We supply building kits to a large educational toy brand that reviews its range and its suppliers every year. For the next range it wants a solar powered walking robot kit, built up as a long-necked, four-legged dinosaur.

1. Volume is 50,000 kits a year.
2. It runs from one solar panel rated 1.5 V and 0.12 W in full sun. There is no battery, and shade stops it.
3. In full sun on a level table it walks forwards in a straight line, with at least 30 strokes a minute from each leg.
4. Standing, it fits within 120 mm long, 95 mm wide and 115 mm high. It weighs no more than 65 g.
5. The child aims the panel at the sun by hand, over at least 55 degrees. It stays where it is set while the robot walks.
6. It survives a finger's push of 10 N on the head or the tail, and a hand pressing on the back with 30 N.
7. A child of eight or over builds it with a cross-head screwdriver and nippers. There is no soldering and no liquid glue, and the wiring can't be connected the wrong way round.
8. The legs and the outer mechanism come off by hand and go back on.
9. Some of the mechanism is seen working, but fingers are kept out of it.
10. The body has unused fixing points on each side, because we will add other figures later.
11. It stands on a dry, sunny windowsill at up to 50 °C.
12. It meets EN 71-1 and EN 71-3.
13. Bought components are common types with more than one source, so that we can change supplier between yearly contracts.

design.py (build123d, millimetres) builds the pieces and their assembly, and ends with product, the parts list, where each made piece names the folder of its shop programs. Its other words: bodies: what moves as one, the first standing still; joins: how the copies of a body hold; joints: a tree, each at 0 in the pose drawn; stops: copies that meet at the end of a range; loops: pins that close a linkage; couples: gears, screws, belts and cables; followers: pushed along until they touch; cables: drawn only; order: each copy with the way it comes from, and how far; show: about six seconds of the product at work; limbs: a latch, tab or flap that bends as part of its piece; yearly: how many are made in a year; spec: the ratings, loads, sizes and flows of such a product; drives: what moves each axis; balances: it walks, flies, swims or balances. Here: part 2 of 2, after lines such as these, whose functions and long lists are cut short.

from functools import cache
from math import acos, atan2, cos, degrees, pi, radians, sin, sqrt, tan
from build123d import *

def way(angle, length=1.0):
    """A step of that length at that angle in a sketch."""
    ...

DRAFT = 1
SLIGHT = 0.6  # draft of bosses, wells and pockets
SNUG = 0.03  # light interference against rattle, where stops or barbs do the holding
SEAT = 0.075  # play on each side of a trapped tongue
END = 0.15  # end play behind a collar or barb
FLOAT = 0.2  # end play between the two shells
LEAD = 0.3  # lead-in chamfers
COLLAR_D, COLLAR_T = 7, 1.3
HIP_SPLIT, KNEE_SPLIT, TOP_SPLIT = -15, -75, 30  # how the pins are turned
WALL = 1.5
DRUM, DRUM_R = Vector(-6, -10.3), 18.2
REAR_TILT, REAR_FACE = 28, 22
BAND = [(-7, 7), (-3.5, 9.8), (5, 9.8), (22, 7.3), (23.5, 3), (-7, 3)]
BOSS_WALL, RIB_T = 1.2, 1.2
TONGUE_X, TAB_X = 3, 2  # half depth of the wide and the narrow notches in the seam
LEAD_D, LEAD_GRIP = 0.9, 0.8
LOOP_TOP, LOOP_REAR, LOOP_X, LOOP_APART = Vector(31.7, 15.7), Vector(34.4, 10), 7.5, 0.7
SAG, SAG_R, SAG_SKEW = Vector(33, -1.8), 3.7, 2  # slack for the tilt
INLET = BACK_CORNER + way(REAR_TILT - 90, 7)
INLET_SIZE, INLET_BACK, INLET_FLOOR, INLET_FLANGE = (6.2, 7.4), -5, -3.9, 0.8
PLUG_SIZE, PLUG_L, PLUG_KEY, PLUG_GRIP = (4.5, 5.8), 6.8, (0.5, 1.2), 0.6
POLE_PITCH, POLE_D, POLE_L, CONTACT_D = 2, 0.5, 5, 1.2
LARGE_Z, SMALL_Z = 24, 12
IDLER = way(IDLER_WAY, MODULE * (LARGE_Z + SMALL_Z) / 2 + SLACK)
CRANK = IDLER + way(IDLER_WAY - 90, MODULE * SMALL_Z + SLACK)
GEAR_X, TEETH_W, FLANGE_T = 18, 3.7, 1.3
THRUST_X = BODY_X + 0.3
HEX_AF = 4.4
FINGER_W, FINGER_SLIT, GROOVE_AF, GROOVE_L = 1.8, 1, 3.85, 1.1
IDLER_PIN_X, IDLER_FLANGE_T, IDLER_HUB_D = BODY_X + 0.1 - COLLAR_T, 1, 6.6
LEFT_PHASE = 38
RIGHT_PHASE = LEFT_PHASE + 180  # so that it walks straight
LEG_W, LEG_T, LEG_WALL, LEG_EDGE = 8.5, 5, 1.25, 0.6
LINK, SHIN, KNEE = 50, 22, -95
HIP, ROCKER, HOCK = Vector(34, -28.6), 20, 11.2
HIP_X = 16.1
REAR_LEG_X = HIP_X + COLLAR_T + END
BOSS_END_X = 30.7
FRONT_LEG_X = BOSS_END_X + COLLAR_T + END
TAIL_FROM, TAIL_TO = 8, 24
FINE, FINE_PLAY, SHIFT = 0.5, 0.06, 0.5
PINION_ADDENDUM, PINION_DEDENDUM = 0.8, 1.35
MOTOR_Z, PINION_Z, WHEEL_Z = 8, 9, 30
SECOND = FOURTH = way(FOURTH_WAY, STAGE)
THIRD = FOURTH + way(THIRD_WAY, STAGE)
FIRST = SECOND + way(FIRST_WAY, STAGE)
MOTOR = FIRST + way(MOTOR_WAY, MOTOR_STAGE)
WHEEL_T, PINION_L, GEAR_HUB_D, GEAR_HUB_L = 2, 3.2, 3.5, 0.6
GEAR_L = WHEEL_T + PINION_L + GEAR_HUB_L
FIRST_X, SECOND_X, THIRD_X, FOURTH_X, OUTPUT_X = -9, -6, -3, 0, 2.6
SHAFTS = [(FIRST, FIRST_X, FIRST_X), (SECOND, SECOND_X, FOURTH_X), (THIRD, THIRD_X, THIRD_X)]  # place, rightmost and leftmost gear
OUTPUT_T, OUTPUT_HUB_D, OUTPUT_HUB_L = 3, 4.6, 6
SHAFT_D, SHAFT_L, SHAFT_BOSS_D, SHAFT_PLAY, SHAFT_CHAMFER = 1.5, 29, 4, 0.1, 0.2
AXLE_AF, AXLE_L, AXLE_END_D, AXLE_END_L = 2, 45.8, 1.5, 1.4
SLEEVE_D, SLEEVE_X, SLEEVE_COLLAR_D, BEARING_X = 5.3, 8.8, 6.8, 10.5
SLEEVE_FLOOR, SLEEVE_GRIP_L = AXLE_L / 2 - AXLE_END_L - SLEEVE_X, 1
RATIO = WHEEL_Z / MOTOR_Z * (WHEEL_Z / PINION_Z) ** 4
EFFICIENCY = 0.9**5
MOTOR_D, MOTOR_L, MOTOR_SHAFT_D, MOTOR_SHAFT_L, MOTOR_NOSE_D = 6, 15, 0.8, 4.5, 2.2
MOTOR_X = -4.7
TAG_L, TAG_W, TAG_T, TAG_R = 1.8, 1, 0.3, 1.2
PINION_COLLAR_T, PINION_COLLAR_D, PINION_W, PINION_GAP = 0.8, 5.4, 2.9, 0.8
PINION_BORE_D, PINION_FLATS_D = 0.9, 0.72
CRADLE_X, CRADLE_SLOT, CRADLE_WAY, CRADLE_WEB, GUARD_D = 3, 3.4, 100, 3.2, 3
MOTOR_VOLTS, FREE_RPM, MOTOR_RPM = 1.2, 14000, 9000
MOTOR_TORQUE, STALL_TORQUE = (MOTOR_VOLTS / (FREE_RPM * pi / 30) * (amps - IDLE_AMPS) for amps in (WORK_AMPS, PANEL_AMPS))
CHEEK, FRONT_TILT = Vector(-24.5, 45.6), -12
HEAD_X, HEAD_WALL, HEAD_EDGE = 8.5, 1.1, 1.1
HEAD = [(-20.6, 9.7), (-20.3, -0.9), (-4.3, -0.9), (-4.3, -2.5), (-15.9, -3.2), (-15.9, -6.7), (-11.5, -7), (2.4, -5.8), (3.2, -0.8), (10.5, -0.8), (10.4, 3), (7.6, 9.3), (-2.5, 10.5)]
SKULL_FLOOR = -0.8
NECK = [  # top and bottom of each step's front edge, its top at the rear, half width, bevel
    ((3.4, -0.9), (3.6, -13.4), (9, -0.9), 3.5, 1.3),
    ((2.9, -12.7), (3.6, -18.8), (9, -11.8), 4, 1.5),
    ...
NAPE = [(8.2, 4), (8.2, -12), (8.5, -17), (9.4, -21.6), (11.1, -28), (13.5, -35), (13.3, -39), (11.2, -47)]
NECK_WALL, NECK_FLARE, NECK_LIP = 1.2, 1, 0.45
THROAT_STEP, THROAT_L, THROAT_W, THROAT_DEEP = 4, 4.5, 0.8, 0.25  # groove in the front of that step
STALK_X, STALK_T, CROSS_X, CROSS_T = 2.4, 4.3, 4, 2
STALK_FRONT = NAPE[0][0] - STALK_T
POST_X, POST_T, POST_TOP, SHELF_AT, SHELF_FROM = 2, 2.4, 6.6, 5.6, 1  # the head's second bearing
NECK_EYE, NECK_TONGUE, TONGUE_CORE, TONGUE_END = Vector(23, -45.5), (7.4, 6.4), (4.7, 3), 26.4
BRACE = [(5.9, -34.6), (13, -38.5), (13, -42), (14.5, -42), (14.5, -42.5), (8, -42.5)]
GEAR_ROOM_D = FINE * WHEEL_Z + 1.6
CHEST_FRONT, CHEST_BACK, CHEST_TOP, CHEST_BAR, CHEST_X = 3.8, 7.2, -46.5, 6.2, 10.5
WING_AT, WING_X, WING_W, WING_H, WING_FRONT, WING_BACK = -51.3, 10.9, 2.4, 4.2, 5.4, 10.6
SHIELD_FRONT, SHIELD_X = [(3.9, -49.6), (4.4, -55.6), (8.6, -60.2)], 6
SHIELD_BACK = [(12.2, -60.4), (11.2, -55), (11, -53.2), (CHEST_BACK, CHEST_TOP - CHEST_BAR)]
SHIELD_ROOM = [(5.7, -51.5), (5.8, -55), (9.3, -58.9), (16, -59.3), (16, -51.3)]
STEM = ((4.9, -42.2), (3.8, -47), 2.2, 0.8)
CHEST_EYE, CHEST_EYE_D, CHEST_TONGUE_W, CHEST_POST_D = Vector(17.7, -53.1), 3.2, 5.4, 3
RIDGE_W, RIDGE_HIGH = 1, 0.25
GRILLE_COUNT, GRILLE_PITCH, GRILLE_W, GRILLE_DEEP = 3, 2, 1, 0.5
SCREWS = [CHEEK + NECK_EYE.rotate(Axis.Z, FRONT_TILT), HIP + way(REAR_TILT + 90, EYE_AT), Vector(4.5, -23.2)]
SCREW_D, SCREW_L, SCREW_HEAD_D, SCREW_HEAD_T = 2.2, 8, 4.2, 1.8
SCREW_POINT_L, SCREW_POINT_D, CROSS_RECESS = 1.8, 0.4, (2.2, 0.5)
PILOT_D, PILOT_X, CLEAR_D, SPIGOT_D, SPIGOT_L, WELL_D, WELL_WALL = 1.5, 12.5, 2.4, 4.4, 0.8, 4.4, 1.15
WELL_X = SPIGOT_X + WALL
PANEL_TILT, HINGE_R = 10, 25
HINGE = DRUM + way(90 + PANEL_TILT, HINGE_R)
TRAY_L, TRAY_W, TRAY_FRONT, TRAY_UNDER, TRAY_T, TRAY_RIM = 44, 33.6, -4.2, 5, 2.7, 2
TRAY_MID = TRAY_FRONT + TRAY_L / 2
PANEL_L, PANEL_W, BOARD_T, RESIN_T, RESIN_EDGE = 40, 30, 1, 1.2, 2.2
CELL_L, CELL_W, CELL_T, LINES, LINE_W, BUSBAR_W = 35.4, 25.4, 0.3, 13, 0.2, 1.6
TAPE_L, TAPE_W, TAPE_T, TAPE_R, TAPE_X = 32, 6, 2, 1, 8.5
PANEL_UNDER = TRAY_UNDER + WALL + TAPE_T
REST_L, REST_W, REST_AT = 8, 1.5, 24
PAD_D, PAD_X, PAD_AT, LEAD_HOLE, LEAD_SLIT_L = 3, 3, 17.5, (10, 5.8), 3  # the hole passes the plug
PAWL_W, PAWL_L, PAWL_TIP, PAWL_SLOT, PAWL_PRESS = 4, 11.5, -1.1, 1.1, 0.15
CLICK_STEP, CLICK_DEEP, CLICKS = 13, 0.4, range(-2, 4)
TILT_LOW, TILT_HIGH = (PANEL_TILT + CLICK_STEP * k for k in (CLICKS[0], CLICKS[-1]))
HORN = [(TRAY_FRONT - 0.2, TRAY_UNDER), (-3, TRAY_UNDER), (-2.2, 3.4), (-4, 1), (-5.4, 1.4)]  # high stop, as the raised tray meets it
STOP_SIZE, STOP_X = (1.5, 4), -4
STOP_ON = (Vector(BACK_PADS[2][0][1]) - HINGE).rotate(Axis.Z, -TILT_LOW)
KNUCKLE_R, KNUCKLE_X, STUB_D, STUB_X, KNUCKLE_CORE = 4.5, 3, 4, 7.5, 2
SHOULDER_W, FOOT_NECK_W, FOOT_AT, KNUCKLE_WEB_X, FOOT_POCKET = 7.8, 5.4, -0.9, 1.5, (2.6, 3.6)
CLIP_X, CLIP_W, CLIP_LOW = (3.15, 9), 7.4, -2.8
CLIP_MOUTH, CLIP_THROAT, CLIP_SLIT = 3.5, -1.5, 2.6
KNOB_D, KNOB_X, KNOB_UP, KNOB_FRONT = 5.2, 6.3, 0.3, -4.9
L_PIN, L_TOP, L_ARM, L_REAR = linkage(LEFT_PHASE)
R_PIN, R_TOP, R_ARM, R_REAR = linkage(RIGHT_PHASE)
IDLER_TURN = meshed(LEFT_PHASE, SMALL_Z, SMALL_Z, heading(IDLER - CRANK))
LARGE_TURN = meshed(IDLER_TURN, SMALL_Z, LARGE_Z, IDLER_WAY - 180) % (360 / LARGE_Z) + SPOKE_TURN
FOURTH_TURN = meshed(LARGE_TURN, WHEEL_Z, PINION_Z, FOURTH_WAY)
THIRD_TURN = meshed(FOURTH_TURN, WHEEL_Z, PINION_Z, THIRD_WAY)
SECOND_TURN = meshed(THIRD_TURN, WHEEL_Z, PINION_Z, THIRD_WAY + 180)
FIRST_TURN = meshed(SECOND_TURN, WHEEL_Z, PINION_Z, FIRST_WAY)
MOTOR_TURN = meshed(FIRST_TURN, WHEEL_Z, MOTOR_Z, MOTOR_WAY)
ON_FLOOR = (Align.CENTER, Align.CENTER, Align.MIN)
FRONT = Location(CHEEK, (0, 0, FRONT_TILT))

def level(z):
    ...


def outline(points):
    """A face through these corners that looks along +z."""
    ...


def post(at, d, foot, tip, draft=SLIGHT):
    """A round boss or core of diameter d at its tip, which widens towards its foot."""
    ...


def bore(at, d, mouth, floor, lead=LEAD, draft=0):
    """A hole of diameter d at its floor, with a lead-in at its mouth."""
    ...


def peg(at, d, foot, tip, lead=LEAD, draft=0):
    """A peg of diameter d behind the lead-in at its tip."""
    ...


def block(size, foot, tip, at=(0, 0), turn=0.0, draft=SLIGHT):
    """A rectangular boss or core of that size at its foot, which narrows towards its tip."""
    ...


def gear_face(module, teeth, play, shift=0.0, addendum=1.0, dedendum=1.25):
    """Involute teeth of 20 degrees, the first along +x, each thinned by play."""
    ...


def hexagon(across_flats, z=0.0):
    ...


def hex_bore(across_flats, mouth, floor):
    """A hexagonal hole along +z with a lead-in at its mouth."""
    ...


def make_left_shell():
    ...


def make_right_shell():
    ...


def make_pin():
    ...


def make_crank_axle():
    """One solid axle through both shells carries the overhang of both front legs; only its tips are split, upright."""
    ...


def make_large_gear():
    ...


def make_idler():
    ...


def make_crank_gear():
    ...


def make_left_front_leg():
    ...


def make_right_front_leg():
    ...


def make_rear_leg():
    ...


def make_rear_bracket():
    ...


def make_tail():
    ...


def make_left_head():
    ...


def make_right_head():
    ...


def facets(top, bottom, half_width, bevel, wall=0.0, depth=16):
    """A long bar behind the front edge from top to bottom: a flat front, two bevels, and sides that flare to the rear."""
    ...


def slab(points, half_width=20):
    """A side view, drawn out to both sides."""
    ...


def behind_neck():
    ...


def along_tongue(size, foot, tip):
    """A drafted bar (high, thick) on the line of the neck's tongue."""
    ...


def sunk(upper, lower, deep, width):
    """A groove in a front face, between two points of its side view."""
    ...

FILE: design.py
def make_neck():
    nape, top = NAPE[0][0], NECK[0][0][1]
    slope = lambda x: x * tan(radians(DRAFT))
    with BuildPart() as neck:
        for k, (upper, lower, rear, half_width, bevel) in enumerate(NECK):
            upper, lower, rise = Vector(upper), Vector(lower), (Vector(rear) - Vector(upper)).normalized()
            if k + 1 < len(NECK):
                fall = (Vector(NECK[k + 1][2]) - Vector(NECK[k + 1][0])).normalized()
            else:
                fall = way(-DRAFT)
            if k == 0:
                rise, upper = way(DRAFT), upper - (0, slope(STALK_T + 2))
            lip = [upper - rise * 2] if k == 0 else [upper + rise * NECK_LIP, upper - rise * 2 - (0, 2 + NECK_LIP)]
            add(facets(upper, lower, half_width, bevel) & slab([upper + rise * 14, *lip, lower - fall * 2, lower + fall * 14]))
        add(behind_neck(), mode=Mode.SUBTRACT)
        upper, lower = (Vector(p) for p in NECK[THROAT_STEP][:2])
        middle, reach = (upper + lower) / 2, (upper - lower).normalized() * THROAT_L / 2
        add(sunk(middle + reach, middle - reach, THROAT_DEEP, THROAT_W), mode=Mode.SUBTRACT)

        # One pocket behind each step
        for k, (upper, lower, rear, half_width, bevel) in enumerate(NECK):
            high = upper[1] - NECK_WALL + (0.4 if k else 0)
            low = NECK[k + 1][0][1] + 0.6 if k + 1 < len(NECK) else lower[1] + NECK_WALL
            add(facets(upper, lower, half_width, bevel, NECK_WALL) & slab([(2, high), (18, high + slope(16)), (18, low - slope(16)), (2, low)]), mode=Mode.SUBTRACT)

        # Stalk, cross and post for the head
        floor = SKULL_FLOOR + HEAD_WALL + SEAT
        with BuildSketch(Plane.YZ.offset(nape)):
            with Locations((top - 0.5, 0)):
                Rectangle(floor - top + 1, 2 * STALK_X, align=(Align.MIN, Align.CENTER))
            with Locations((floor, 0)):
                Rectangle(CROSS_T, 2 * CROSS_X, align=(Align.MIN, Align.CENTER))
        extrude(amount=-STALK_T)
        with Locations((STALK_FRONT, floor)):
            Box(POST_T, POST_TOP - floor, 2 * POST_X, align=(Align.MIN, Align.MIN, Align.CENTER))

        # Hollow tongue, which reaches deep into the body to its eye and gives way to the output gear
        upper, lower, _, half_width, bevel = NECK[-1]
        add(along_tongue(NECK_TONGUE, upper[0], TONGUE_END) & facets(upper, lower, half_width, bevel, NECK_WALL / 2, TONGUE_END))
        add(along_tongue(TONGUE_CORE, TONGUE_END, upper[0]) & facets(upper, lower, half_width, bevel, NECK_WALL, TONGUE_END), mode=Mode.SUBTRACT)
        add(post(NECK_EYE, SPIGOT_D, -NECK_TONGUE[1], NECK_TONGUE[1], 0), mode=Mode.SUBTRACT)
        add(post((-CHEEK).rotate(Axis.Z, -FRONT_TILT), GEAR_ROOM_D, -NECK_TONGUE[1], NECK_TONGUE[1], 0), mode=Mode.SUBTRACT)

        # The tongue's side walls rise as two braces into the neck's hollow back
        with BuildSketch() as brace:
            add(outline(BRACE))
            fillet(brace.vertices().sort_by_distance(BRACE[2])[0], NECK_WALL)
        sides = along_tongue((TONGUE_END, NECK_TONGUE[1]), upper[0], TONGUE_END) - along_tongue((2 * TONGUE_END, TONGUE_CORE[1]), TONGUE_END, upper[0])
        add(extrude(amount=half_width, both=True, mode=Mode.PRIVATE) & sides)
    return neck.part


def behind_chest():
    """What lies behind the chest plate's rims: the neck's lowest step, and the drum."""
    upper, lower = (Vector(p) - (SEAT * 2, 0) for p in NECK[-1][:2])
    foot = upper + (lower - upper) * ((CHEST_BACK - upper.X) / (lower.X - upper.X))
    return slab([(upper.X, -20), upper, foot, *SHIELD_BACK[::-1], (SHIELD_BACK[0][0], -80), (45, -80), (45, -20)], SHIELD_X + 0.5)


def make_chest_plate():
    back, middle = Plane.YZ.offset(CHEST_BACK), CHEST_TOP - CHEST_BAR / 2
    wings = [(WING_AT, side * WING_X) for side in (1, -1)]
    with BuildPart() as shield:
        with BuildSketch(Plane.YZ.offset(SHIELD_BACK[0][0])):
            with Locations((middle, 0)):
                Rectangle(CHEST_BAR * 5, 2 * SHIELD_X)
        extrude(amount=CHEST_FRONT - SHIELD_BACK[0][0], taper=2)
        add(slab([*SHIELD_FRONT, *SHIELD_BACK, (CHEST_BACK, middle)]), mode=Mode.INTERSECT)
        fillet([e for e in shield.edges() if abs(e.center().Z) > SHIELD_X - 1 and e.center().X < SHIELD_FRONT[-1][0] and e.center().Y < CHEST_TOP - CHEST_BAR], 0.8)
    with BuildPart() as chest:
        with BuildSketch(back):
            with Locations((middle, 0)):
                RectangleRounded(CHEST_BAR, 2 * CHEST_X + 0.4, 1)
        extrude(amount=CHEST_FRONT - CHEST_BACK, taper=2)
        fillet(chest.faces().sort_by(Axis.X)[0].edges(), 0.8)
        add(shield.part)
        with BuildSketch(back) as wing:
            with Locations(*wings):
                Rectangle(WING_H, WING_W)
        extrude(amount=WING_FRONT - CHEST_BACK, taper=10)
        extrude(wing.sketch, WING_BACK - CHEST_BACK, taper=4)

        # Ridge down the middle, and a grille in the lowest face
        crease, chin = (Vector(p) for p in SHIELD_FRONT[1:])
        spine = [Vector(CHEST_FRONT + 0.5, CHEST_TOP - 0.1), Vector(CHEST_FRONT, CHEST_TOP - 0.8), Vector(CHEST_FRONT, CHEST_TOP - CHEST_BAR), crease]
        add(slab([*(p - (RIDGE_HIGH, 0) for p in spine), crease + (0.5, 0), spine[0] + (0.5, 0)], RIDGE_W / 2))
        with Locations(*((0, 0, GRILLE_PITCH * (k - (GRILLE_COUNT - 1) / 2)) for k in range(GRILLE_COUNT))):
            add(sunk(crease + (chin - crease) * 0.25, crease + (chin - crease) * 0.8, GRILLE_DEEP, GRILLE_W), mode=Mode.SUBTRACT)
        upper, lower, half_width, bevel = STEM
        add((facets(upper, lower, half_width, bevel) & slab([(0, upper[1]), (0, lower[1]), (CHEST_BACK, lower[1]), (CHEST_BACK, upper[1])])) - behind_chest())

        # Pocket in the shield, and the tongue with its eye
        root, (reach, _) = SHIELD_ROOM[0][0] - 0.3, SHIELD_ROOM[-1]
        with BuildSketch(Plane.YZ.offset(reach)):
            with Locations((middle, 0)):
                Rectangle(CHEST_BAR * 5, 2 * (SHIELD_X - NECK_WALL) + 0.2)
        add(extrude(amount=root - reach, taper=2, mode=Mode.PRIVATE) & slab(SHIELD_ROOM), mode=Mode.SUBTRACT)
        with BuildSketch(Plane.YZ.offset(root)):
            with Locations((CHEST_EYE.Y, 0)):
                Rectangle(CHEST_TONGUE_W, 2 * TAB_X - SEAT)
        extrude(amount=CHEST_EYE.X + CHEST_TONGUE_W / 2 - root, taper=SLIGHT)
        add(post(CHEST_EYE, CHEST_EYE_D, -TAB_X, TAB_X, 0), mode=Mode.SUBTRACT)
    return chest.part


def make_knuckle():
    drum, half = (0, -HINGE_R), TAB_X - SEAT
    with BuildPart() as knuckle:
        with BuildSketch():
            Circle(KNUCKLE_R)
            for k in CLICKS:  # notches for the tray's pawl
                with Locations(way(90 + k * CLICK_STEP, KNUCKLE_R)):
                    RegularPolygon(CLICK_DEEP, 4, rotation=k * CLICK_STEP, mode=Mode.SUBTRACT)
        extrude(amount=KNUCKLE_X)
        with BuildSketch():  # the foot grips the shells' wall from both sides
            with Locations(drum):
                Circle(DRUM_R - WALL - SEAT)
                Circle(DRUM_R - 2 * WALL - SEAT, mode=Mode.SUBTRACT)
            with Locations((FOOT_AT, 0)):
                Rectangle(SHOULDER_W, 2 * HINGE_R - DRUM_R, mode=Mode.INTERSECT)
                Rectangle(FOOT_NECK_W, HINGE_R - DRUM_R + WALL + 1, align=(Align.CENTER, Align.MAX))
        extrude(amount=half)
        with BuildSketch():
            with Locations((FOOT_AT, 0)):
                Rectangle(SHOULDER_W, HINGE_R - DRUM_R + 1, align=(Align.CENTER, Align.MAX))
            with Locations(drum):
                Circle(DRUM_R + SEAT, mode=Mode.SUBTRACT)
        extrude(amount=half)

        # The raised tray lands on this horn before the panel reaches the neck; forced further, its clips lift off the stubs
        extrude(Rot(0, 0, TILT_HIGH - PANEL_TILT) * outline(HORN), half)
        add(block(FOOT_POCKET, half, KNUCKLE_WEB_X / 2, (FOOT_AT, DRUM_R - HINGE_R - WALL / 4)), mode=Mode.SUBTRACT)
        add(post((0, 0), 2 * (KNUCKLE_R - BOSS_WALL), KNUCKLE_X, KNUCKLE_WEB_X), mode=Mode.SUBTRACT)
        add(peg((0, 0), STUB_D + SNUG, KNUCKLE_WEB_X, STUB_X))
        add(post((0, 0), KNUCKLE_CORE - 0.1, STUB_X, 0), mode=Mode.SUBTRACT)
        mirror(about=Plane.XY)
    return knuckle.part


def clip_room(reach=TRAY_W):
    """Bore, mouth and slit of the tray's left clip, from its inner face outwards."""
    with BuildPart(mode=Mode.PRIVATE) as room:
        with BuildSketch(Plane.YZ.offset(CLIP_X[0])):
            Circle(STUB_D / 2)
            Polygon((0, CLIP_LOW), (STUB_D / 2 + LEAD, CLIP_LOW), (CLIP_MOUTH / 2, CLIP_THROAT), (CLIP_MOUTH / 2, 0), (0, 0), align=None)
            Polygon((0, 0), (CLIP_SLIT / 2 + END, 0), (CLIP_SLIT / 2, TRAY_UNDER), (0, TRAY_UNDER), align=None)
            mirror(about=Plane.YZ)
        extrude(amount=reach)
    return room.part


def make_tray():
    floor = TRAY_UNDER + WALL
    with BuildPart() as tray:
        with BuildSketch(level(TRAY_UNDER)):
            with Locations((0, TRAY_MID)):
                RectangleRounded(TRAY_W, TRAY_L, 0.8)
        extrude(amount=TRAY_T, taper=DRAFT)
        fillet(tray.edges().group_by(Axis.Z)[-1], 0.4)
        with BuildSketch(level(TRAY_UNDER + TRAY_T)):
            with Locations((0, TRAY_MID)):
                Rectangle(TRAY_W - 2 * TRAY_RIM, TRAY_L - 2 * TRAY_RIM)
        extrude(amount=WALL - TRAY_T, taper=DRAFT, mode=Mode.SUBTRACT)
        with BuildSketch(level(floor)):
            with Locations((TRAY_W / 2 - TRAY_RIM - REST_W / 2 + 0.2, REST_AT)):
                Rectangle(REST_W, REST_L)
        extrude(amount=TAPE_T, taper=DRAFT)

        # Hole for the plug with slits that grip its leads, and the pawl, a leaf of the floor with a tooth
        with BuildSketch(level(TRAY_UNDER)):
            with Locations((0, PAD_AT)):
                Rectangle(*LEAD_HOLE)
            with Locations((PAD_X, PAD_AT + LEAD_HOLE[1] / 2)):
                Rectangle(LEAD_GRIP, LEAD_SLIT_L, align=(Align.CENTER, Align.MIN))
            with Locations((0, PAWL_L)):
                Rectangle(PAWL_W + 2 * PAWL_SLOT, PAWL_L - PAWL_TIP + PAWL_SLOT, align=(Align.CENTER, Align.MAX))
                Rectangle(PAWL_W, PAWL_L - PAWL_TIP, align=(Align.CENTER, Align.MAX), mode=Mode.SUBTRACT)
        extrude(amount=WALL, mode=Mode.SUBTRACT)
        with BuildSketch(Plane.YZ):
            with Locations((0, TRAY_UNDER)):
                RegularPolygon(TRAY_UNDER - KNUCKLE_R + CLICK_DEEP + PAWL_PRESS, 4)
        extrude(amount=PAWL_W / 2)

        # Slit clip whose two arms spring on the knuckle's stub, with a knob on its front
        with BuildSketch(level(TRAY_UNDER)):
            with Locations((sum(CLIP_X) / 2, 0)):
                Rectangle(CLIP_X[1] - CLIP_X[0], CLIP_W)
        extrude(amount=CLIP_LOW - TRAY_UNDER, taper=SLIGHT)
        with BuildSketch(Plane.XZ.offset(CLIP_W / 2 - 0.5)):
            with Locations((KNOB_X, KNOB_UP)):
                Circle(KNOB_D / 2 - 0.1)
        extrude(amount=-KNOB_FRONT - CLIP_W / 2 + 0.5)
        fillet(tray.edges().filter_by(GeomType.CIRCLE).sort_by(Axis.Y)[0], 0.6)
        add(clip_room(), mode=Mode.SUBTRACT)
        split(bisect_by=Plane.YZ, keep=Keep.TOP)
        mirror(about=Plane.YZ)
        add(block(STOP_SIZE, TRAY_UNDER, STOP_ON.Y + STOP_X * tan(radians(DRAFT)), (STOP_X, STOP_ON.X)))  # low stop, which leaves room for the leads
    return tray.part


def make_tape():
    with BuildPart() as tape:
        with BuildSketch():
            RectangleRounded(TAPE_W, TAPE_L, TAPE_R)
        extrude(amount=TAPE_T)
    return tape.part


def conductor_sketch():
    with BuildSketch() as lines:
        with GridLocations(CELL_W / LINES, 0, LINES, 1):
            Rectangle(LINE_W, CELL_L)
        with Locations((0, (CELL_L - BUSBAR_W) / 2)):
            Rectangle(CELL_W, BUSBAR_W)
    return lines.sketch


def solder_pads():
    return [post((side * PAD_X, PAD_AT - TRAY_MID), PAD_D, 0, 0.1, 0) for side in (1, -1)]


def make_panel():
    with BuildPart() as panel:
        Box(PANEL_W, PANEL_L, BOARD_T, align=ON_FLOOR)
        with BuildSketch(level(BOARD_T)):  # the resin's dome
            Rectangle(PANEL_W - 0.2, PANEL_L - 0.2)
        extrude(amount=RESIN_T, taper=45)
        fillet(panel.edges().group_by(Axis.Z)[-1], RESIN_EDGE)
        with Locations((0, 0, BOARD_T + RESIN_T - CELL_T)):
            Box(CELL_W, CELL_L, CELL_T, align=ON_FLOOR, mode=Mode.SUBTRACT)
        add(solder_pads(), mode=Mode.SUBTRACT)
    return panel.part


def make_panel_cells():
    lines = conductor_sketch()
    with BuildPart() as cells:
        with Locations((0, 0, BOARD_T + RESIN_T - CELL_T)):
            Box(CELL_W, CELL_L, CELL_T, align=ON_FLOOR)
        extrude(Pos(0, 0, BOARD_T + RESIN_T) * lines, -CELL_T / 3, mode=Mode.SUBTRACT)
    return cells.part


def make_panel_conductors():
    lines = conductor_sketch()
    with BuildPart() as conductors:
        extrude(Pos(0, 0, BOARD_T + RESIN_T) * lines, -CELL_T / 3)
        add(solder_pads())
    return conductors.part


def make_motor_can():
    with BuildPart() as can:
        add(post((0, 0), MOTOR_D, -MOTOR_L, 0, 0))
        fillet(can.edges().group_by(Axis.Z)[-1], 0.4)
        add(post((0, 0), MOTOR_NOSE_D, 0, 0.5, 0))
        add(post((0, 0), MOTOR_SHAFT_D + 0.06, 0.5, 2 - MOTOR_L, 0), mode=Mode.SUBTRACT)
        with Locations(*((0, side * TAG_R, -MOTOR_L - TAG_L) for side in (1, -1))):
            Box(TAG_W, TAG_T, TAG_L, align=ON_FLOOR)
    return can.part


def make_motor_shaft():
    with BuildPart() as shaft:
        add(peg((0, 0), MOTOR_SHAFT_D, 2.05 - MOTOR_L, MOTOR_SHAFT_L, 0.1))
    return shaft.part


def along_poles(size, start, end):
    """A bar (high, wide) on the connector's axis."""
    return Solid.make_box(end - start, *size, Plane((start, -size[0] / 2, -size[1] / 2)))


def poles(d, start, end):
    return [Solid.make_cylinder(d / 2, end - start, Plane((start, 0, side * POLE_PITCH / 2), z_dir=(1, 0, 0))) for side in (1, -1)]


def plug_key(start, end, play=0.0):
    """The rib that lets the plug in one way only."""
    return Pos(0, PLUG_SIZE[0] / 2) * along_poles((2 * PLUG_KEY[0] + play, PLUG_KEY[1] + play), start, end)


def make_lead_socket():
    flange, front = (INLET_SIZE[0] + 2 * INLET_FLANGE, INLET_SIZE[1]), SEAT + INLET_FLANGE
    with BuildPart() as housing:
        add(along_poles(INLET_SIZE, INLET_BACK, front))
        for start in (SEAT, -WALL - 2 * SEAT - INLET_FLANGE):  # the wall lies between two flanges
            add(along_poles(flange, start, start + INLET_FLANGE))
        add(along_poles([side - SNUG for side in PLUG_SIZE], INLET_FLOOR, front), mode=Mode.SUBTRACT)
        chamfer(housing.faces().sort_by(Axis.X)[-1].inner_wires()[0].edges(), LEAD)
        add(plug_key(INLET_FLOOR, front, FLOAT), mode=Mode.SUBTRACT)
        add(poles(POLE_D, INLET_BACK, INLET_FLOOR), mode=Mode.SUBTRACT)
    return housing.part


def make_lead_socket_pins():
    with BuildPart() as pins:
        add(poles(POLE_D, INLET_BACK, INLET_BACK + POLE_L))
    return pins.part


def make_lead_plug():
    end = INLET_FLOOR + PLUG_L
    with BuildPart() as housing:
        add(along_poles(PLUG_SIZE, INLET_FLOOR, end))
        chamfer(housing.faces().sort_by(Axis.X)[0].edges(), LEAD)
        add(along_poles((PLUG_SIZE[0], PLUG_SIZE[1] + 2 * PLUG_GRIP), end - PLUG_GRIP, end))
        add(plug_key(INLET_FLOOR + LEAD, end))
        add(poles(CONTACT_D, INLET_FLOOR, end), mode=Mode.SUBTRACT)
    return housing.part


def make_lead_plug_contacts():
    with BuildPart() as contacts:
        add(poles(CONTACT_D, INLET_FLOOR, INLET_FLOOR + PLUG_L))
        add(poles(POLE_D, INLET_FLOOR, INLET_BACK + POLE_L + FLOAT), mode=Mode.SUBTRACT)
    return contacts.part


def pinion_face(teeth):
    return gear_face(FINE, teeth, FINE_PLAY, SHIFT, PINION_ADDENDUM, PINION_DEDENDUM)


def wheel_face():
    return gear_face(FINE, WHEEL_Z, FINE_PLAY, -SHIFT)


def make_motor_pinion():
    with BuildPart() as pinion:
        Cylinder(PINION_COLLAR_D / 2, PINION_COLLAR_T, align=ON_FLOOR)
        extrude(Pos(0, 0, PINION_COLLAR_T) * pinion_face(MOTOR_Z), PINION_W)
        with BuildSketch():  # three flats of the bore bite the shaft
            Circle(PINION_BORE_D / 2)
            RegularPolygon(PINION_FLATS_D / 2, 3, major_radius=False, mode=Mode.INTERSECT)
        extrude(amount=PINION_COLLAR_T + PINION_W, mode=Mode.SUBTRACT)
        add(post((0, 0), PINION_FLATS_D - 0.1, 0, LEAD, 45), mode=Mode.SUBTRACT)
    return pinion.part


def make_compound_gear():
    with BuildPart() as gear:
        extrude(wheel_face(), WHEEL_T)
        extrude(Pos(0, 0, WHEEL_T) * pinion_face(PINION_Z), PINION_L)
        add(post((0, 0), GEAR_HUB_D, WHEEL_T + PINION_L, GEAR_L))  # takes the thrust, and keeps the first pinion's teeth off the third wheel
        add(bore((0, 0), SHAFT_D + SHAFT_PLAY, GEAR_L, 0, 0.1), mode=Mode.SUBTRACT)
    return gear.part


def make_output_gear():
    with BuildPart() as gear:
        extrude(wheel_face(), OUTPUT_T)
        add(post((0, 0), 2 * (FINE * WHEEL_Z / 2 - 2.2), OUTPUT_T, OUTPUT_T / 2, DRAFT), mode=Mode.SUBTRACT)
        add(post((0, 0), OUTPUT_HUB_D, 0, OUTPUT_HUB_L, DRAFT))
        add(hex_bore(AXLE_AF - SNUG, 0, OUTPUT_HUB_L), mode=Mode.SUBTRACT)
    return gear.part


def make_gear_shaft():
    with BuildPart() as shaft:
        Cylinder(SHAFT_D / 2, SHAFT_L)
        chamfer(shaft.edges().filter_by(GeomType.CIRCLE), SHAFT_CHAMFER)
    return shaft.part


def make_output_shaft():
    with BuildPart() as shaft:
        Cylinder(AXLE_END_D / 2, AXLE_L)
        chamfer(shaft.edges().filter_by(GeomType.CIRCLE), SHAFT_CHAMFER)
        extrude(hexagon(AXLE_AF), AXLE_L / 2 - AXLE_END_L, both=True)
    return shaft.part


def make_sleeve():
    collar, shoulder, end = (x - SLEEVE_X for x in (BEARING_X - FLOAT, THRUST_X, GEAR_X + TEETH_W + FLANGE_T))
    ramp, grip = shoulder + GROOVE_L + SEAT, SLEEVE_FLOOR - SLEEVE_GRIP_L
    head = ramp + (HEX_AF - GROOVE_AF) / 2
    with BuildPart() as sleeve:
        Cylinder(SLEEVE_COLLAR_D / 2, collar, align=ON_FLOOR)  # runs inside the shell
        add(post((0, 0), SLEEVE_D - 0.12, collar, shoulder))
        extrude(hexagon(GROOVE_AF, shoulder), ramp - shoulder)
        loft([hexagon(GROOVE_AF, ramp), hexagon(HEX_AF + SNUG, head)], ruled=True)
        extrude(hexagon(HEX_AF + SNUG, head), end - head)
        chamfer(sleeve.edges().group_by(Axis.Z)[-1], 0.2)

        # It slides on by hand, grips at the end of its bore only, and stops on the shaft's shoulder
        add(hex_bore(AXLE_AF + SHAFT_PLAY, 0, grip - LEAD), mode=Mode.SUBTRACT)
        loft([hexagon(AXLE_AF + SHAFT_PLAY, grip - LEAD), hexagon(AXLE_AF - SNUG, grip)], ruled=True, mode=Mode.SUBTRACT)
        extrude(hexagon(AXLE_AF - SNUG, grip), SLEEVE_GRIP_L, mode=Mode.SUBTRACT)
        add(post((0, 0), AXLE_END_D - SNUG / 2, SLEEVE_FLOOR, end, 0), mode=Mode.SUBTRACT)
    return sleeve.part


def make_screw():
    with BuildPart() as screw:
        Cylinder(SCREW_HEAD_D / 2, SCREW_HEAD_T, align=ON_FLOOR)
        fillet(screw.edges().group_by(Axis.Z)[-1], 0.8)
        add(post((0, 0), SCREW_D, 0, SCREW_POINT_L - SCREW_L, 0))
        with Locations((0, 0, -SCREW_L)):
            Cone(SCREW_POINT_D / 2, SCREW_D / 2, SCREW_POINT_L, align=ON_FLOOR)
        with BuildSketch(level(SCREW_HEAD_T)):
            Rectangle(*CROSS_RECESS)
            Rectangle(*CROSS_RECESS, rotation=90)
        extrude(amount=-1, mode=Mode.SUBTRACT)
    return screw.part

def stance():
    feet = [(L_PIN + way(L_ARM + KNEE, SHIN), FRONT_LEG_X + LEG_T - LEG_EDGE), (HIP - way(L_REAR, HOCK), REAR_LEG_X + LEG_T - LEG_EDGE), (R_PIN + way(R_ARM + KNEE, SHIN), -FRONT_LEG_X)]
    a, b, c = (Vector(x, at.X, at.Y) for at, x in feet)
    up = (b - a).cross(c - a).normalized()
    return Plane(up * (up.dot(a) - LEG_W / 2 * cos(up.X)), x_dir=Vector(0, 1, 0).cross(up), z_dir=up).location.inverse()


STANCE = stance()
ON_TRAY = STANCE * Pos(0, HINGE.X, HINGE.Y) * Rot(PANEL_TILT, 0, 0)
ON_PANEL = ON_TRAY * Pos(0, TRAY_MID, PANEL_UNDER)


def place(at=(0, 0), x=0.0, turn=0.0, side=1):
    """A piece's place: its z across the robot (side -1: turned over, towards the right), its x at turn in the side view."""
    return STANCE * Plane.YZ.location * Pos(Vector(at) + (0, 0, x)) * Rot(0, 0, turn) * Rot(90 - 90 * side, 0, 0)


def spot(at, x=0.0):
    return list(place(at, x).position)


def toward(step, x=0.0):
    return list((place(step, x).position - STANCE.position).normalized())


if __name__ == "__main__":
    pin, large_gear, idler, crank_gear, rear_leg = make_pin(), make_large_gear(), make_idler(), make_crank_gear(), make_rear_leg()
    compound_gear, gear_shaft, sleeve, screw, tape = make_compound_gear(), make_gear_shaft(), make_sleeve(), make_screw(), make_tape()
    assembly = Compound(children=[
        place() * make_left_shell(),  # Left shell-1
        place() * make_right_shell(),  # Right shell-1
        *[place(at, -WELL_X, 0, -1) * screw for at in SCREWS],  # Screw
        place(CHEEK, -SPIGOT_L - WALL, 0, -1) * screw,  # Screw-4
        place(MOTOR, MOTOR_X, CRADLE_WAY, -1) * make_motor_can(),  # Motor can-1
        place(MOTOR, MOTOR_X, 0, -1) * make_motor_shaft(),  # Motor shaft-1
        place(MOTOR, MOTOR_X - PINION_GAP, MOTOR_TURN, -1) * make_motor_pinion(),  # Motor pinion-1
        place(FIRST, FIRST_X, FIRST_TURN) * compound_gear,  # Compound gear-1
        place(SECOND, SECOND_X, SECOND_TURN) * compound_gear,  # Compound gear-2
        place(THIRD, THIRD_X, THIRD_TURN) * compound_gear,  # Compound gear-3
        place(FOURTH, FOURTH_X, FOURTH_TURN) * compound_gear,  # Compound gear-4
        *[place(at) * gear_shaft for at, _, _ in SHAFTS],  # Gear shaft
        place(x=OUTPUT_X, turn=LARGE_TURN) * make_output_gear(),  # Output gear-1
        place(turn=LARGE_TURN) * make_output_shaft(),  # Output shaft-1
        *[place((0, 0), side * SLEEVE_X, LARGE_TURN, side) * sleeve for side in (1, -1)],  # Sleeve
        *[place((0, 0), side * GEAR_X, LARGE_TURN, side) * large_gear for side in (1, -1)],  # Large gear
        *[place(IDLER, side * (IDLER_PIN_X + COLLAR_T + END), IDLER_TURN, side) * idler for side in (1, -1)],  # Idler
        place(CRANK, GEAR_X, LEFT_PHASE) * crank_gear,  # Crank gear-1
        place(CRANK, -GEAR_X, RIGHT_PHASE, -1) * crank_gear,  # Crank gear-2
        place(L_PIN, FRONT_LEG_X, L_ARM) * make_left_front_leg(),  # Left front leg-1
        place(R_PIN, -FRONT_LEG_X, R_ARM) * make_right_front_leg(),  # Right front leg-1
        place(HIP, REAR_LEG_X, L_REAR) * rear_leg,  # Rear leg-1
        place(HIP, -REAR_LEG_X, R_REAR, -1) * rear_leg,  # Rear leg-2
        place(CRANK) * make_crank_axle(),  # Crank axle-1
        *[place(HIP, side * HIP_X, HIP_SPLIT, side) * pin for side in (1, -1)],  # Pin
        *[place(at, side * BOSS_END_X, KNEE_SPLIT, side) * pin for at, side in ((L_PIN, 1), (R_PIN, -1))],  # Pin
        *[place(at, side * BOSS_END_X, TOP_SPLIT, side) * pin for at, side in ((L_TOP, 1), (R_TOP, -1))],  # Pin
        *[place(IDLER, side * IDLER_PIN_X, 0, side) * pin for side in (1, -1)],  # Pin
        place(HIP, 0, REAR_TILT) * make_rear_bracket(),  # Rear bracket-1
        place(HIP, 0, REAR_TILT) * make_tail(),  # Tail-1
        place(CHEEK, 0, FRONT_TILT) * make_neck(),  # Neck-1
        place(CHEEK, 0, FRONT_TILT) * make_chest_plate(),  # Chest plate-1
        place(CHEEK, 0, FRONT_TILT) * make_left_head(),  # Left head-1
        place(CHEEK, 0, FRONT_TILT) * make_right_head(),  # Right head-1
        place(HINGE, 0, PANEL_TILT) * make_knuckle(),  # Knuckle-1
        ON_TRAY * make_tray(),  # Tray-1
        *[ON_TRAY * Pos(side * TAPE_X, TRAY_MID, TRAY_UNDER + WALL) * tape for side in (1, -1)],  # Tape
        ON_PANEL * make_panel(),  # Panel-1
        ON_PANEL * make_panel_cells(),  # Panel cells-1
        ON_PANEL * make_panel_conductors(),  # Panel conductors-1
        place(INLET, 0, REAR_TILT) * make_lead_socket(),  # Lead socket-1
        place(INLET, 0, REAR_TILT) * make_lead_socket_pins(),  # Lead socket pins-1
        place(INLET, 0, REAR_TILT) * make_lead_plug(),  # Lead plug-1
        place(INLET, 0, REAR_TILT) * make_lead_plug_contacts(),  # Lead plug contacts-1
    ])

ORANGE, BLACK, WHITE, GREY = "#ff8214 plastic", "#1e1e22 plastic", "#f5f3f0 plastic", "#a5a5a8 plastic"
ABS, ACETAL, NYLON, WIRE_STEEL = "ABS", "acetal (POM)", "PA6", "cold-heading steel C10C"  # the steel is unleaded, as a toy needs
MOTOR_NAME = "coreless solar motor 6 x 15, shaft 0.8, 1.2 V 0.1 W, 14000 rpm"
PANEL_NAME = "small solar panel 1.5 V 0.12 W, 40 x 30 x 2.2, epoxy"
SOCKET_NAME = "wire-to-wire connector, keyed panel socket, 2 poles, 2 mm pitch, 2 A"
PLUG_NAME = "wire-to-wire connector, keyed plug, 2 poles, 2 mm pitch, 2 A"
PINNED = [  # for each snap pin: what holds its peg, and what turns on its journal
    ("Rear bracket-1", "Rear leg-1"), ("Rear bracket-1", "Rear leg-2"),
    ("Crank gear-1", "Left front leg-1"), ("Crank gear-2", "Right front leg-1"),
    ("Rear leg-1", "Left front leg-1"), ("Rear leg-2", "Right front leg-1"),
    ("Left shell-1", "Idler-1"), ("Right shell-1", "Idler-2"),
]
PAWL_BOX = [[-PAWL_W / 2 - 0.1, PAWL_TIP - 0.1, KNUCKLE_R - 1], [PAWL_W / 2 + 0.1, PAWL_L, TRAY_UNDER + WALL + 0.1]]
PAWL_ROOT = list((ON_TRAY * Pos(0, PAWL_L, TRAY_UNDER + WALL / 2)).position)
LEFT, RIGHT, PANEL_UP = toward((0, 0), 1), toward((0, 0), -1), toward(way(90 + PANEL_TILT))


def made(name, material, finish):
    return {name: {"folder": name.lower().replace(" ", "_"), "material": material, "finish": finish}}


def hinge(name, on, at, x, **more):
    return {"name": name, "type": "hinge", "on": on, "moves": name, "at": spot(at, x), "axis": LEFT, **more}


def gearing(follows, drive, ratio, follower, driver):
    return {"follows": follows, "drive": drive, "ratio": -ratio, "between": [follower, driver]}


def put(copy, way_in, travel):
    return {"put": [copy], "from": way_in, "travel": travel}


def tilted(angle):
    return toward(way(angle))


def panel_lead(side, finish):
    """From a pad of the panel through its slit in the tray, and in a free loop, which sags behind the rump, to the plug."""
    on_tray = lambda along, above: list((ON_TRAY * Pos(side * PAD_X, along, above)).position)
    slit_at, pole, apart = PAD_AT + LEAD_HOLE[1] / 2 + LEAD_SLIT_L / 2, side * POLE_PITCH / 2, side * LOOP_APART
    return {"d": LEAD_D, "finish": finish, "through": [
        ["tilt", on_tray(PAD_AT, PANEL_UNDER - LEAD_D / 2), tilted(PANEL_TILT - 15)],
        ["tilt", on_tray(slit_at, TRAY_UNDER + WALL / 2), tilted(PANEL_TILT - 45)],
        ["tilt", on_tray(slit_at + 4, TRAY_UNDER - 2), tilted(PANEL_TILT - 25)],
        ["frame", spot(LOOP_TOP - way(60, apart), LOOP_X), tilted(-25)],
        ["frame", spot(LOOP_REAR - way(0, apart), LOOP_X), tilted(-97)],
        ["frame", spot(SAG - (SAG_SKEW, 0), LOOP_X - apart), tilted(-105)],
        ["frame", spot(SAG - (SAG_SKEW * 0.75, SAG_R - apart), LOOP_X / 2), toward((0.3, 0), -1)],
        ["frame", spot(SAG, pole), tilted(90)],
        ["frame", spot(INLET + way(REAR_TILT, INLET_FLOOR + PLUG_L), pole), tilted(REAR_TILT + 180)],
    ]}


def motor_lead(side, finish):
    """From a pin of the socket, along the motor in the cradle's slot, to a tag."""
    bend = 3 * LEAD_D
    tag = MOTOR + way(CRADLE_WAY + side * 90, TAG_R - LEAD_D / 2) + way(CRADLE_WAY, TAG_W / 2)
    beside, tag_x = tag + way(CRADLE_WAY, bend + 0.3), MOTOR_X + MOTOR_L + TAG_L - LEAD_D / 2
    return {"d": LEAD_D, "finish": finish, "through": [
        ["frame", spot(INLET + way(REAR_TILT, INLET_BACK), side * POLE_PITCH / 2), tilted(REAR_TILT + 180)],
        ["frame", spot(beside, side * POLE_PITCH / 2 + bend + 0.5), LEFT],
        ["frame", spot(beside, tag_x - bend), LEFT],
        ["frame", spot(tag, tag_x), tilted(CRADLE_WAY + 180)],
    ]}


product = {
    "name": "Solar walking robot kit, long-necked dinosaur",
    "yearly": 50000,
    "pieces": {
        **made("Left shell", ABS, ORANGE),
        **made("Right shell", ABS, ORANGE),
        **made("Rear bracket", ABS, ORANGE),
        **made("Left head", ABS, ORANGE),
        **made("Right head", ABS, ORANGE),
        **made("Tray", ABS, ORANGE),
        **made("Neck", "polycarbonate (PC)", BLACK),
        **made("Chest plate", ABS, BLACK),
        **made("Left front leg", ABS, BLACK),
        **made("Right front leg", ABS, BLACK),
        **made("Rear leg", ABS, BLACK),
        **made("Tail", ABS, "#8e8884 plastic"),
        **made("Large gear", ACETAL, WHITE),
        **made("Idler", ACETAL, WHITE),
        **made("Crank gear", ACETAL, WHITE),
        **made("Pin", ACETAL, "#c4c4c8 plastic"),
        **made("Crank axle", NYLON, "#c4c4c8 plastic"),
        **made("Knuckle", ACETAL, GREY),
        **made("Sleeve", ACETAL, "#77777a plastic"),
        **made("Motor pinion", ACETAL, "yellow plastic"),
        **made("Compound gear", ACETAL, "red plastic"),
        **made("Output gear", ACETAL, WHITE),
        **made("Gear shaft", "stainless steel 304", "steel"),
        **made("Output shaft", WIRE_STEEL, "nickel"),
        **made("Tape", "foam", "black foam"),
        "Screw": {"bought": "TAPPING 2.2x8"},
        "Motor can": {"bought": MOTOR_NAME, "material": "steel, nickel plated", "finish": "nickel", "grams": 1.9},
        "Motor shaft": {"bought": MOTOR_NAME, "material": "stainless steel", "finish": "steel", "grams": 0.1},
        "Panel": {"bought": PANEL_NAME, "material": "fibreglass and epoxy", "finish": "#121417 plastic", "grams": 3.4},
        "Panel cells": {"bought": PANEL_NAME, "material": "silicon", "finish": "#394054 plastic", "grams": 0.6},
        "Panel conductors": {"bought": PANEL_NAME, "material": "tinned copper", "finish": "tinned", "grams": 0.1},
        "Lead socket": {"bought": SOCKET_NAME, "material": "nylon", "finish": WHITE, "grams": 0.22},
        "Lead socket pins": {"bought": SOCKET_NAME, "material": "tinned brass", "finish": "tinned", "grams": 0.02},
        "Lead plug": {"bought": PLUG_NAME, "material": "nylon", "finish": WHITE, "grams": 0.15},
        "Lead plug contacts": {"bought": PLUG_NAME, "material": "tinned phosphor bronze", "finish": "tinned", "grams": 0.05},
    },
    "bodies": {
        "frame": ["Left shell-1", "Right shell-1"],
        "output": ["Output shaft-1", "Output gear-1", "Sleeve-1", "Sleeve-2", "Large gear-1", "Large gear-2"],
        "fourth gear": ["Compound gear-4"],
        "third gear": ["Compound gear-3"],
        "second gear": ["Compound gear-2"],
        "first gear": ["Compound gear-1"],
        "rotor": ["Motor shaft-1", "Motor pinion-1"],
        "left idler": ["Idler-1"],
        "right idler": ["Idler-2"],
        "left crank": ["Crank gear-1", "Pin-3"],
        "right crank": ["Crank gear-2", "Pin-4"],
        "left front leg": ["Left front leg-1"],
        "right front leg": ["Right front leg-1"],
        "left rear leg": ["Rear leg-1", "Pin-5"],
        "right rear leg": ["Rear leg-2", "Pin-6"],
        "tilt": ["Tray-1", "Tape-1", "Tape-2", "Panel-1", "Panel cells-1", "Panel conductors-1"],
    },
    "joins": [
        ["Motor can-1", "Left shell-1", "press"],
        ["Motor pinion-1", "Motor shaft-1", "press"],
        *[[hub, "Output shaft-1", "press"] for hub in ("Output gear-1", "Sleeve-1", "Sleeve-2")],
        *[[f"Large gear-{k}", f"Sleeve-{k}", "snap"] for k in (1, 2)],
        *[[f"Pin-{k}", holder, "snap"] for k, pair in enumerate(PINNED, 1) for holder in pair],
        *[["Crank axle-1", f"Crank gear-{k}", "snap"] for k in (1, 2)],
        ["Lead plug-1", "Lead socket-1", "press"],
        ["Lead socket pins-1", "Lead socket-1", "press"],
        ["Lead plug contacts-1", "Lead plug-1", "press"],
        ["Tail-1", "Rear bracket-1", "snap"],
        ["Tray-1", "Knuckle-1", "snap"],
        *[[f"Tape-{k}", face, "glue"] for k in (1, 2) for face in ("Tray-1", "Panel-1")],  # the tape is self-adhesive on both faces
        ["Panel cells-1", "Panel-1", "glue"],  # cast into the bought panel's resin
    ],
    "joints": [
        hinge("output", "frame", (0, 0), 0),
        hinge("fourth gear", "frame", FOURTH, 0),
        hinge("third gear", "frame", THIRD, 0),
        hinge("second gear", "frame", SECOND, 0),
        hinge("first gear", "frame", FIRST, 0),
        hinge("rotor", "frame", MOTOR, 0),
        hinge("left idler", "frame", IDLER, GEAR_X),
        hinge("right idler", "frame", IDLER, -GEAR_X),
        hinge("left crank", "frame", CRANK, GEAR_X),
        hinge("right crank", "frame", CRANK, -GEAR_X),
        hinge("left front leg", "left crank", L_PIN, FRONT_LEG_X + LEG_T / 2),
        hinge("right front leg", "right crank", R_PIN, -FRONT_LEG_X - LEG_T / 2),
        hinge("left rear leg", "frame", HIP, REAR_LEG_X + LEG_T / 2),
        hinge("right rear leg", "frame", HIP, -REAR_LEG_X - LEG_T / 2),
        # The pawl clicks into the knuckle and holds the tilt; the stubs are snug only against rattle.
        hinge("tilt", "frame", HINGE, 0, range=[TILT_LOW - PANEL_TILT, TILT_HIGH - PANEL_TILT], holds_by=["Tray-1", "Knuckle-1"]),
    ],
    "stops": [
        {"joint": "tilt", "at": TILT_LOW - PANEL_TILT, "between": ["Tray-1", "Right shell-1"]},
        {"joint": "tilt", "at": TILT_HIGH - PANEL_TILT, "between": ["Tray-1", "Knuckle-1"]},
    ],
    "limbs": [{"name": "pawl", "of": "Tray-1", "box": PAWL_BOX, "at": PAWL_ROOT, "axis": RIGHT, "range": [0, 4]}],
    "followers": [{"joint": "pawl", "between": ["pawl", "Knuckle-1"], "toward": -1}],
    "loops": [
        {"between": ["left front leg", "left rear leg"], "at": spot(L_TOP, FRONT_LEG_X + LEG_T / 2), "axis": LEFT},
        {"between": ["right front leg", "right rear leg"], "at": spot(R_TOP, -FRONT_LEG_X - LEG_T / 2), "axis": LEFT},
    ],
    "couples": [
        gearing("fourth gear", "output", WHEEL_Z / PINION_Z, "Compound gear-4", "Output gear-1"),
        gearing("third gear", "fourth gear", WHEEL_Z / PINION_Z, "Compound gear-3", "Compound gear-4"),
        gearing("second gear", "third gear", WHEEL_Z / PINION_Z, "Compound gear-2", "Compound gear-3"),
        gearing("first gear", "second gear", WHEEL_Z / PINION_Z, "Compound gear-1", "Compound gear-2"),
        gearing("rotor", "first gear", WHEEL_Z / MOTOR_Z, "Motor pinion-1", "Compound gear-1"),
        gearing("left idler", "output", LARGE_Z / SMALL_Z, "Idler-1", "Large gear-1"),
        gearing("right idler", "output", LARGE_Z / SMALL_Z, "Idler-2", "Large gear-2"),
        gearing("left crank", "left idler", 1, "Crank gear-1", "Idler-1"),
        gearing("right crank", "right idler", 1, "Crank gear-2", "Idler-2"),
    ],
    "drives": [{"joint": "output", "by": ["Motor can-1", "Motor shaft-1"], "rated": MOTOR_TORQUE * RATIO * EFFICIENCY, "peak": STALL_TORQUE * RATIO * EFFICIENCY, "speed": MOTOR_RPM * 6 / RATIO, "brake": False}],
    "balances": True,
    # One rail: the panel gives 1.5 V and 80 mA in full sun, by the red (plus) and the black lead through the keyed plug and socket (2 A) to the motor.
    # There is no driver, brake, encoder or stop button: shade stops the robot, and the panel limits the stall current.
    "cables": [lead(side, finish) for lead in (panel_lead, motor_lead) for side, finish in ((1, "red plastic"), (-1, "black plastic"))],
    # The builder solders nothing: the motor comes with its leads and socket, the panel with its leads and plug, which goes through the tray's hole.
    # The output gear comes pressed on its shaft. Each crank gear goes on with its boss over the arrow on its shell, which sets the two half a turn apart.
    "order": [
        {"put": ["Left shell-1"]},
        put("Neck-1", RIGHT, 25),
        put("Chest plate-1", RIGHT, 35),
        put("Rear bracket-1", RIGHT, 35),
        {"group": "motor", "steps": [{"put": ["Motor can-1", "Motor shaft-1"]}, put("Motor pinion-1", RIGHT, 10)]},
        put("@motor", RIGHT, 35),
        {"put": ["Lead socket-1", "Lead socket pins-1"], "from": RIGHT, "travel": 25},
        put("Crank axle-1", RIGHT, 45),
        {"group": "output", "steps": [{"put": ["Output shaft-1"]}, put("Output gear-1", LEFT, 30), put("Sleeve-1", LEFT, 20)]},
        put("@output", RIGHT, 50),
        put("Knuckle-1", RIGHT, 35),
        {"put": ["Gear shaft-1", "Gear shaft-2", "Gear shaft-3"], "from": RIGHT, "travel": 40},
        *[put(f"Compound gear-{k}", RIGHT, 30) for k in (4, 3, 2, 1)],
        put("Sleeve-2", RIGHT, 20),
        put("Right shell-1", RIGHT, 30),
        {"put": ["Screw-1", "Screw-2", "Screw-3"], "from": RIGHT, "travel": 30},
        *[step for k, out in ((1, LEFT), (2, RIGHT)) for step in (
            put(f"Pin-{k}", out, 20),
            put(f"Pin-{k + 6}", out, 20),
            put(f"Idler-{k}", out, 20),
            put(f"Large gear-{k}", out, 20),
            put(f"Crank gear-{k}", out, 20),
            put(f"Rear leg-{k}", out, 20),
            put(f"Pin-{k + 2}", out, 20),
            put(f"Pin-{k + 4}", out, 20),
        )],
        put("Left front leg-1", LEFT, 15),
        put("Right front leg-1", RIGHT, 15),
        put("Tail-1", tilted(REAR_TILT), 20),
        {"group": "panel", "steps": [
            {"put": ["Tray-1"]},
            {"put": ["Tape-1", "Tape-2"], "from": PANEL_UP, "travel": 10},
            {"put": ["Panel-1", "Panel cells-1", "Panel conductors-1"], "from": PANEL_UP, "travel": 10},
        ]},
        put("@panel", PANEL_UP, 10),
        {"put": ["Lead plug-1", "Lead plug contacts-1"], "from": tilted(REAR_TILT), "travel": 10},
        put("Left head-1", LEFT, 15),
        put("Right head-1", RIGHT, 15),
        put("Screw-4", RIGHT, 20),
    ],
    "show": [
        {"move": {"tilt": TILT_HIGH - PANEL_TILT}, "seconds": 0.8},
        {"move": {"output": 540}, "seconds": 4.6, "steady": True},
        {"move": {"tilt": 0}, "seconds": 0.7},
    ],
    "spec": {"grams": 61, "volts": 1.5, "watts": 0.12, "loads": [  # a finger's push, and a hand laid on the back
        {"on": "Left head-1", "newtons": 10, "way": RIGHT, "at": spot(CHEEK, HEAD_X)},
        {"on": "Left head-1", "newtons": 10, "way": toward((1, 0)), "at": spot((FRONT * Pos(HEAD[1])).position, 2)},
        {"on": "Tail-1", "newtons": 10, "way": toward(way(REAR_TILT - 90)), "at": spot(HIP + way(REAR_TILT, TAIL_TO - 1))},
        {"on": "Left shell-1", "newtons": 30, "way": [0, 0, -1], "at": spot(BAND[2], 2)},
    ]},
}
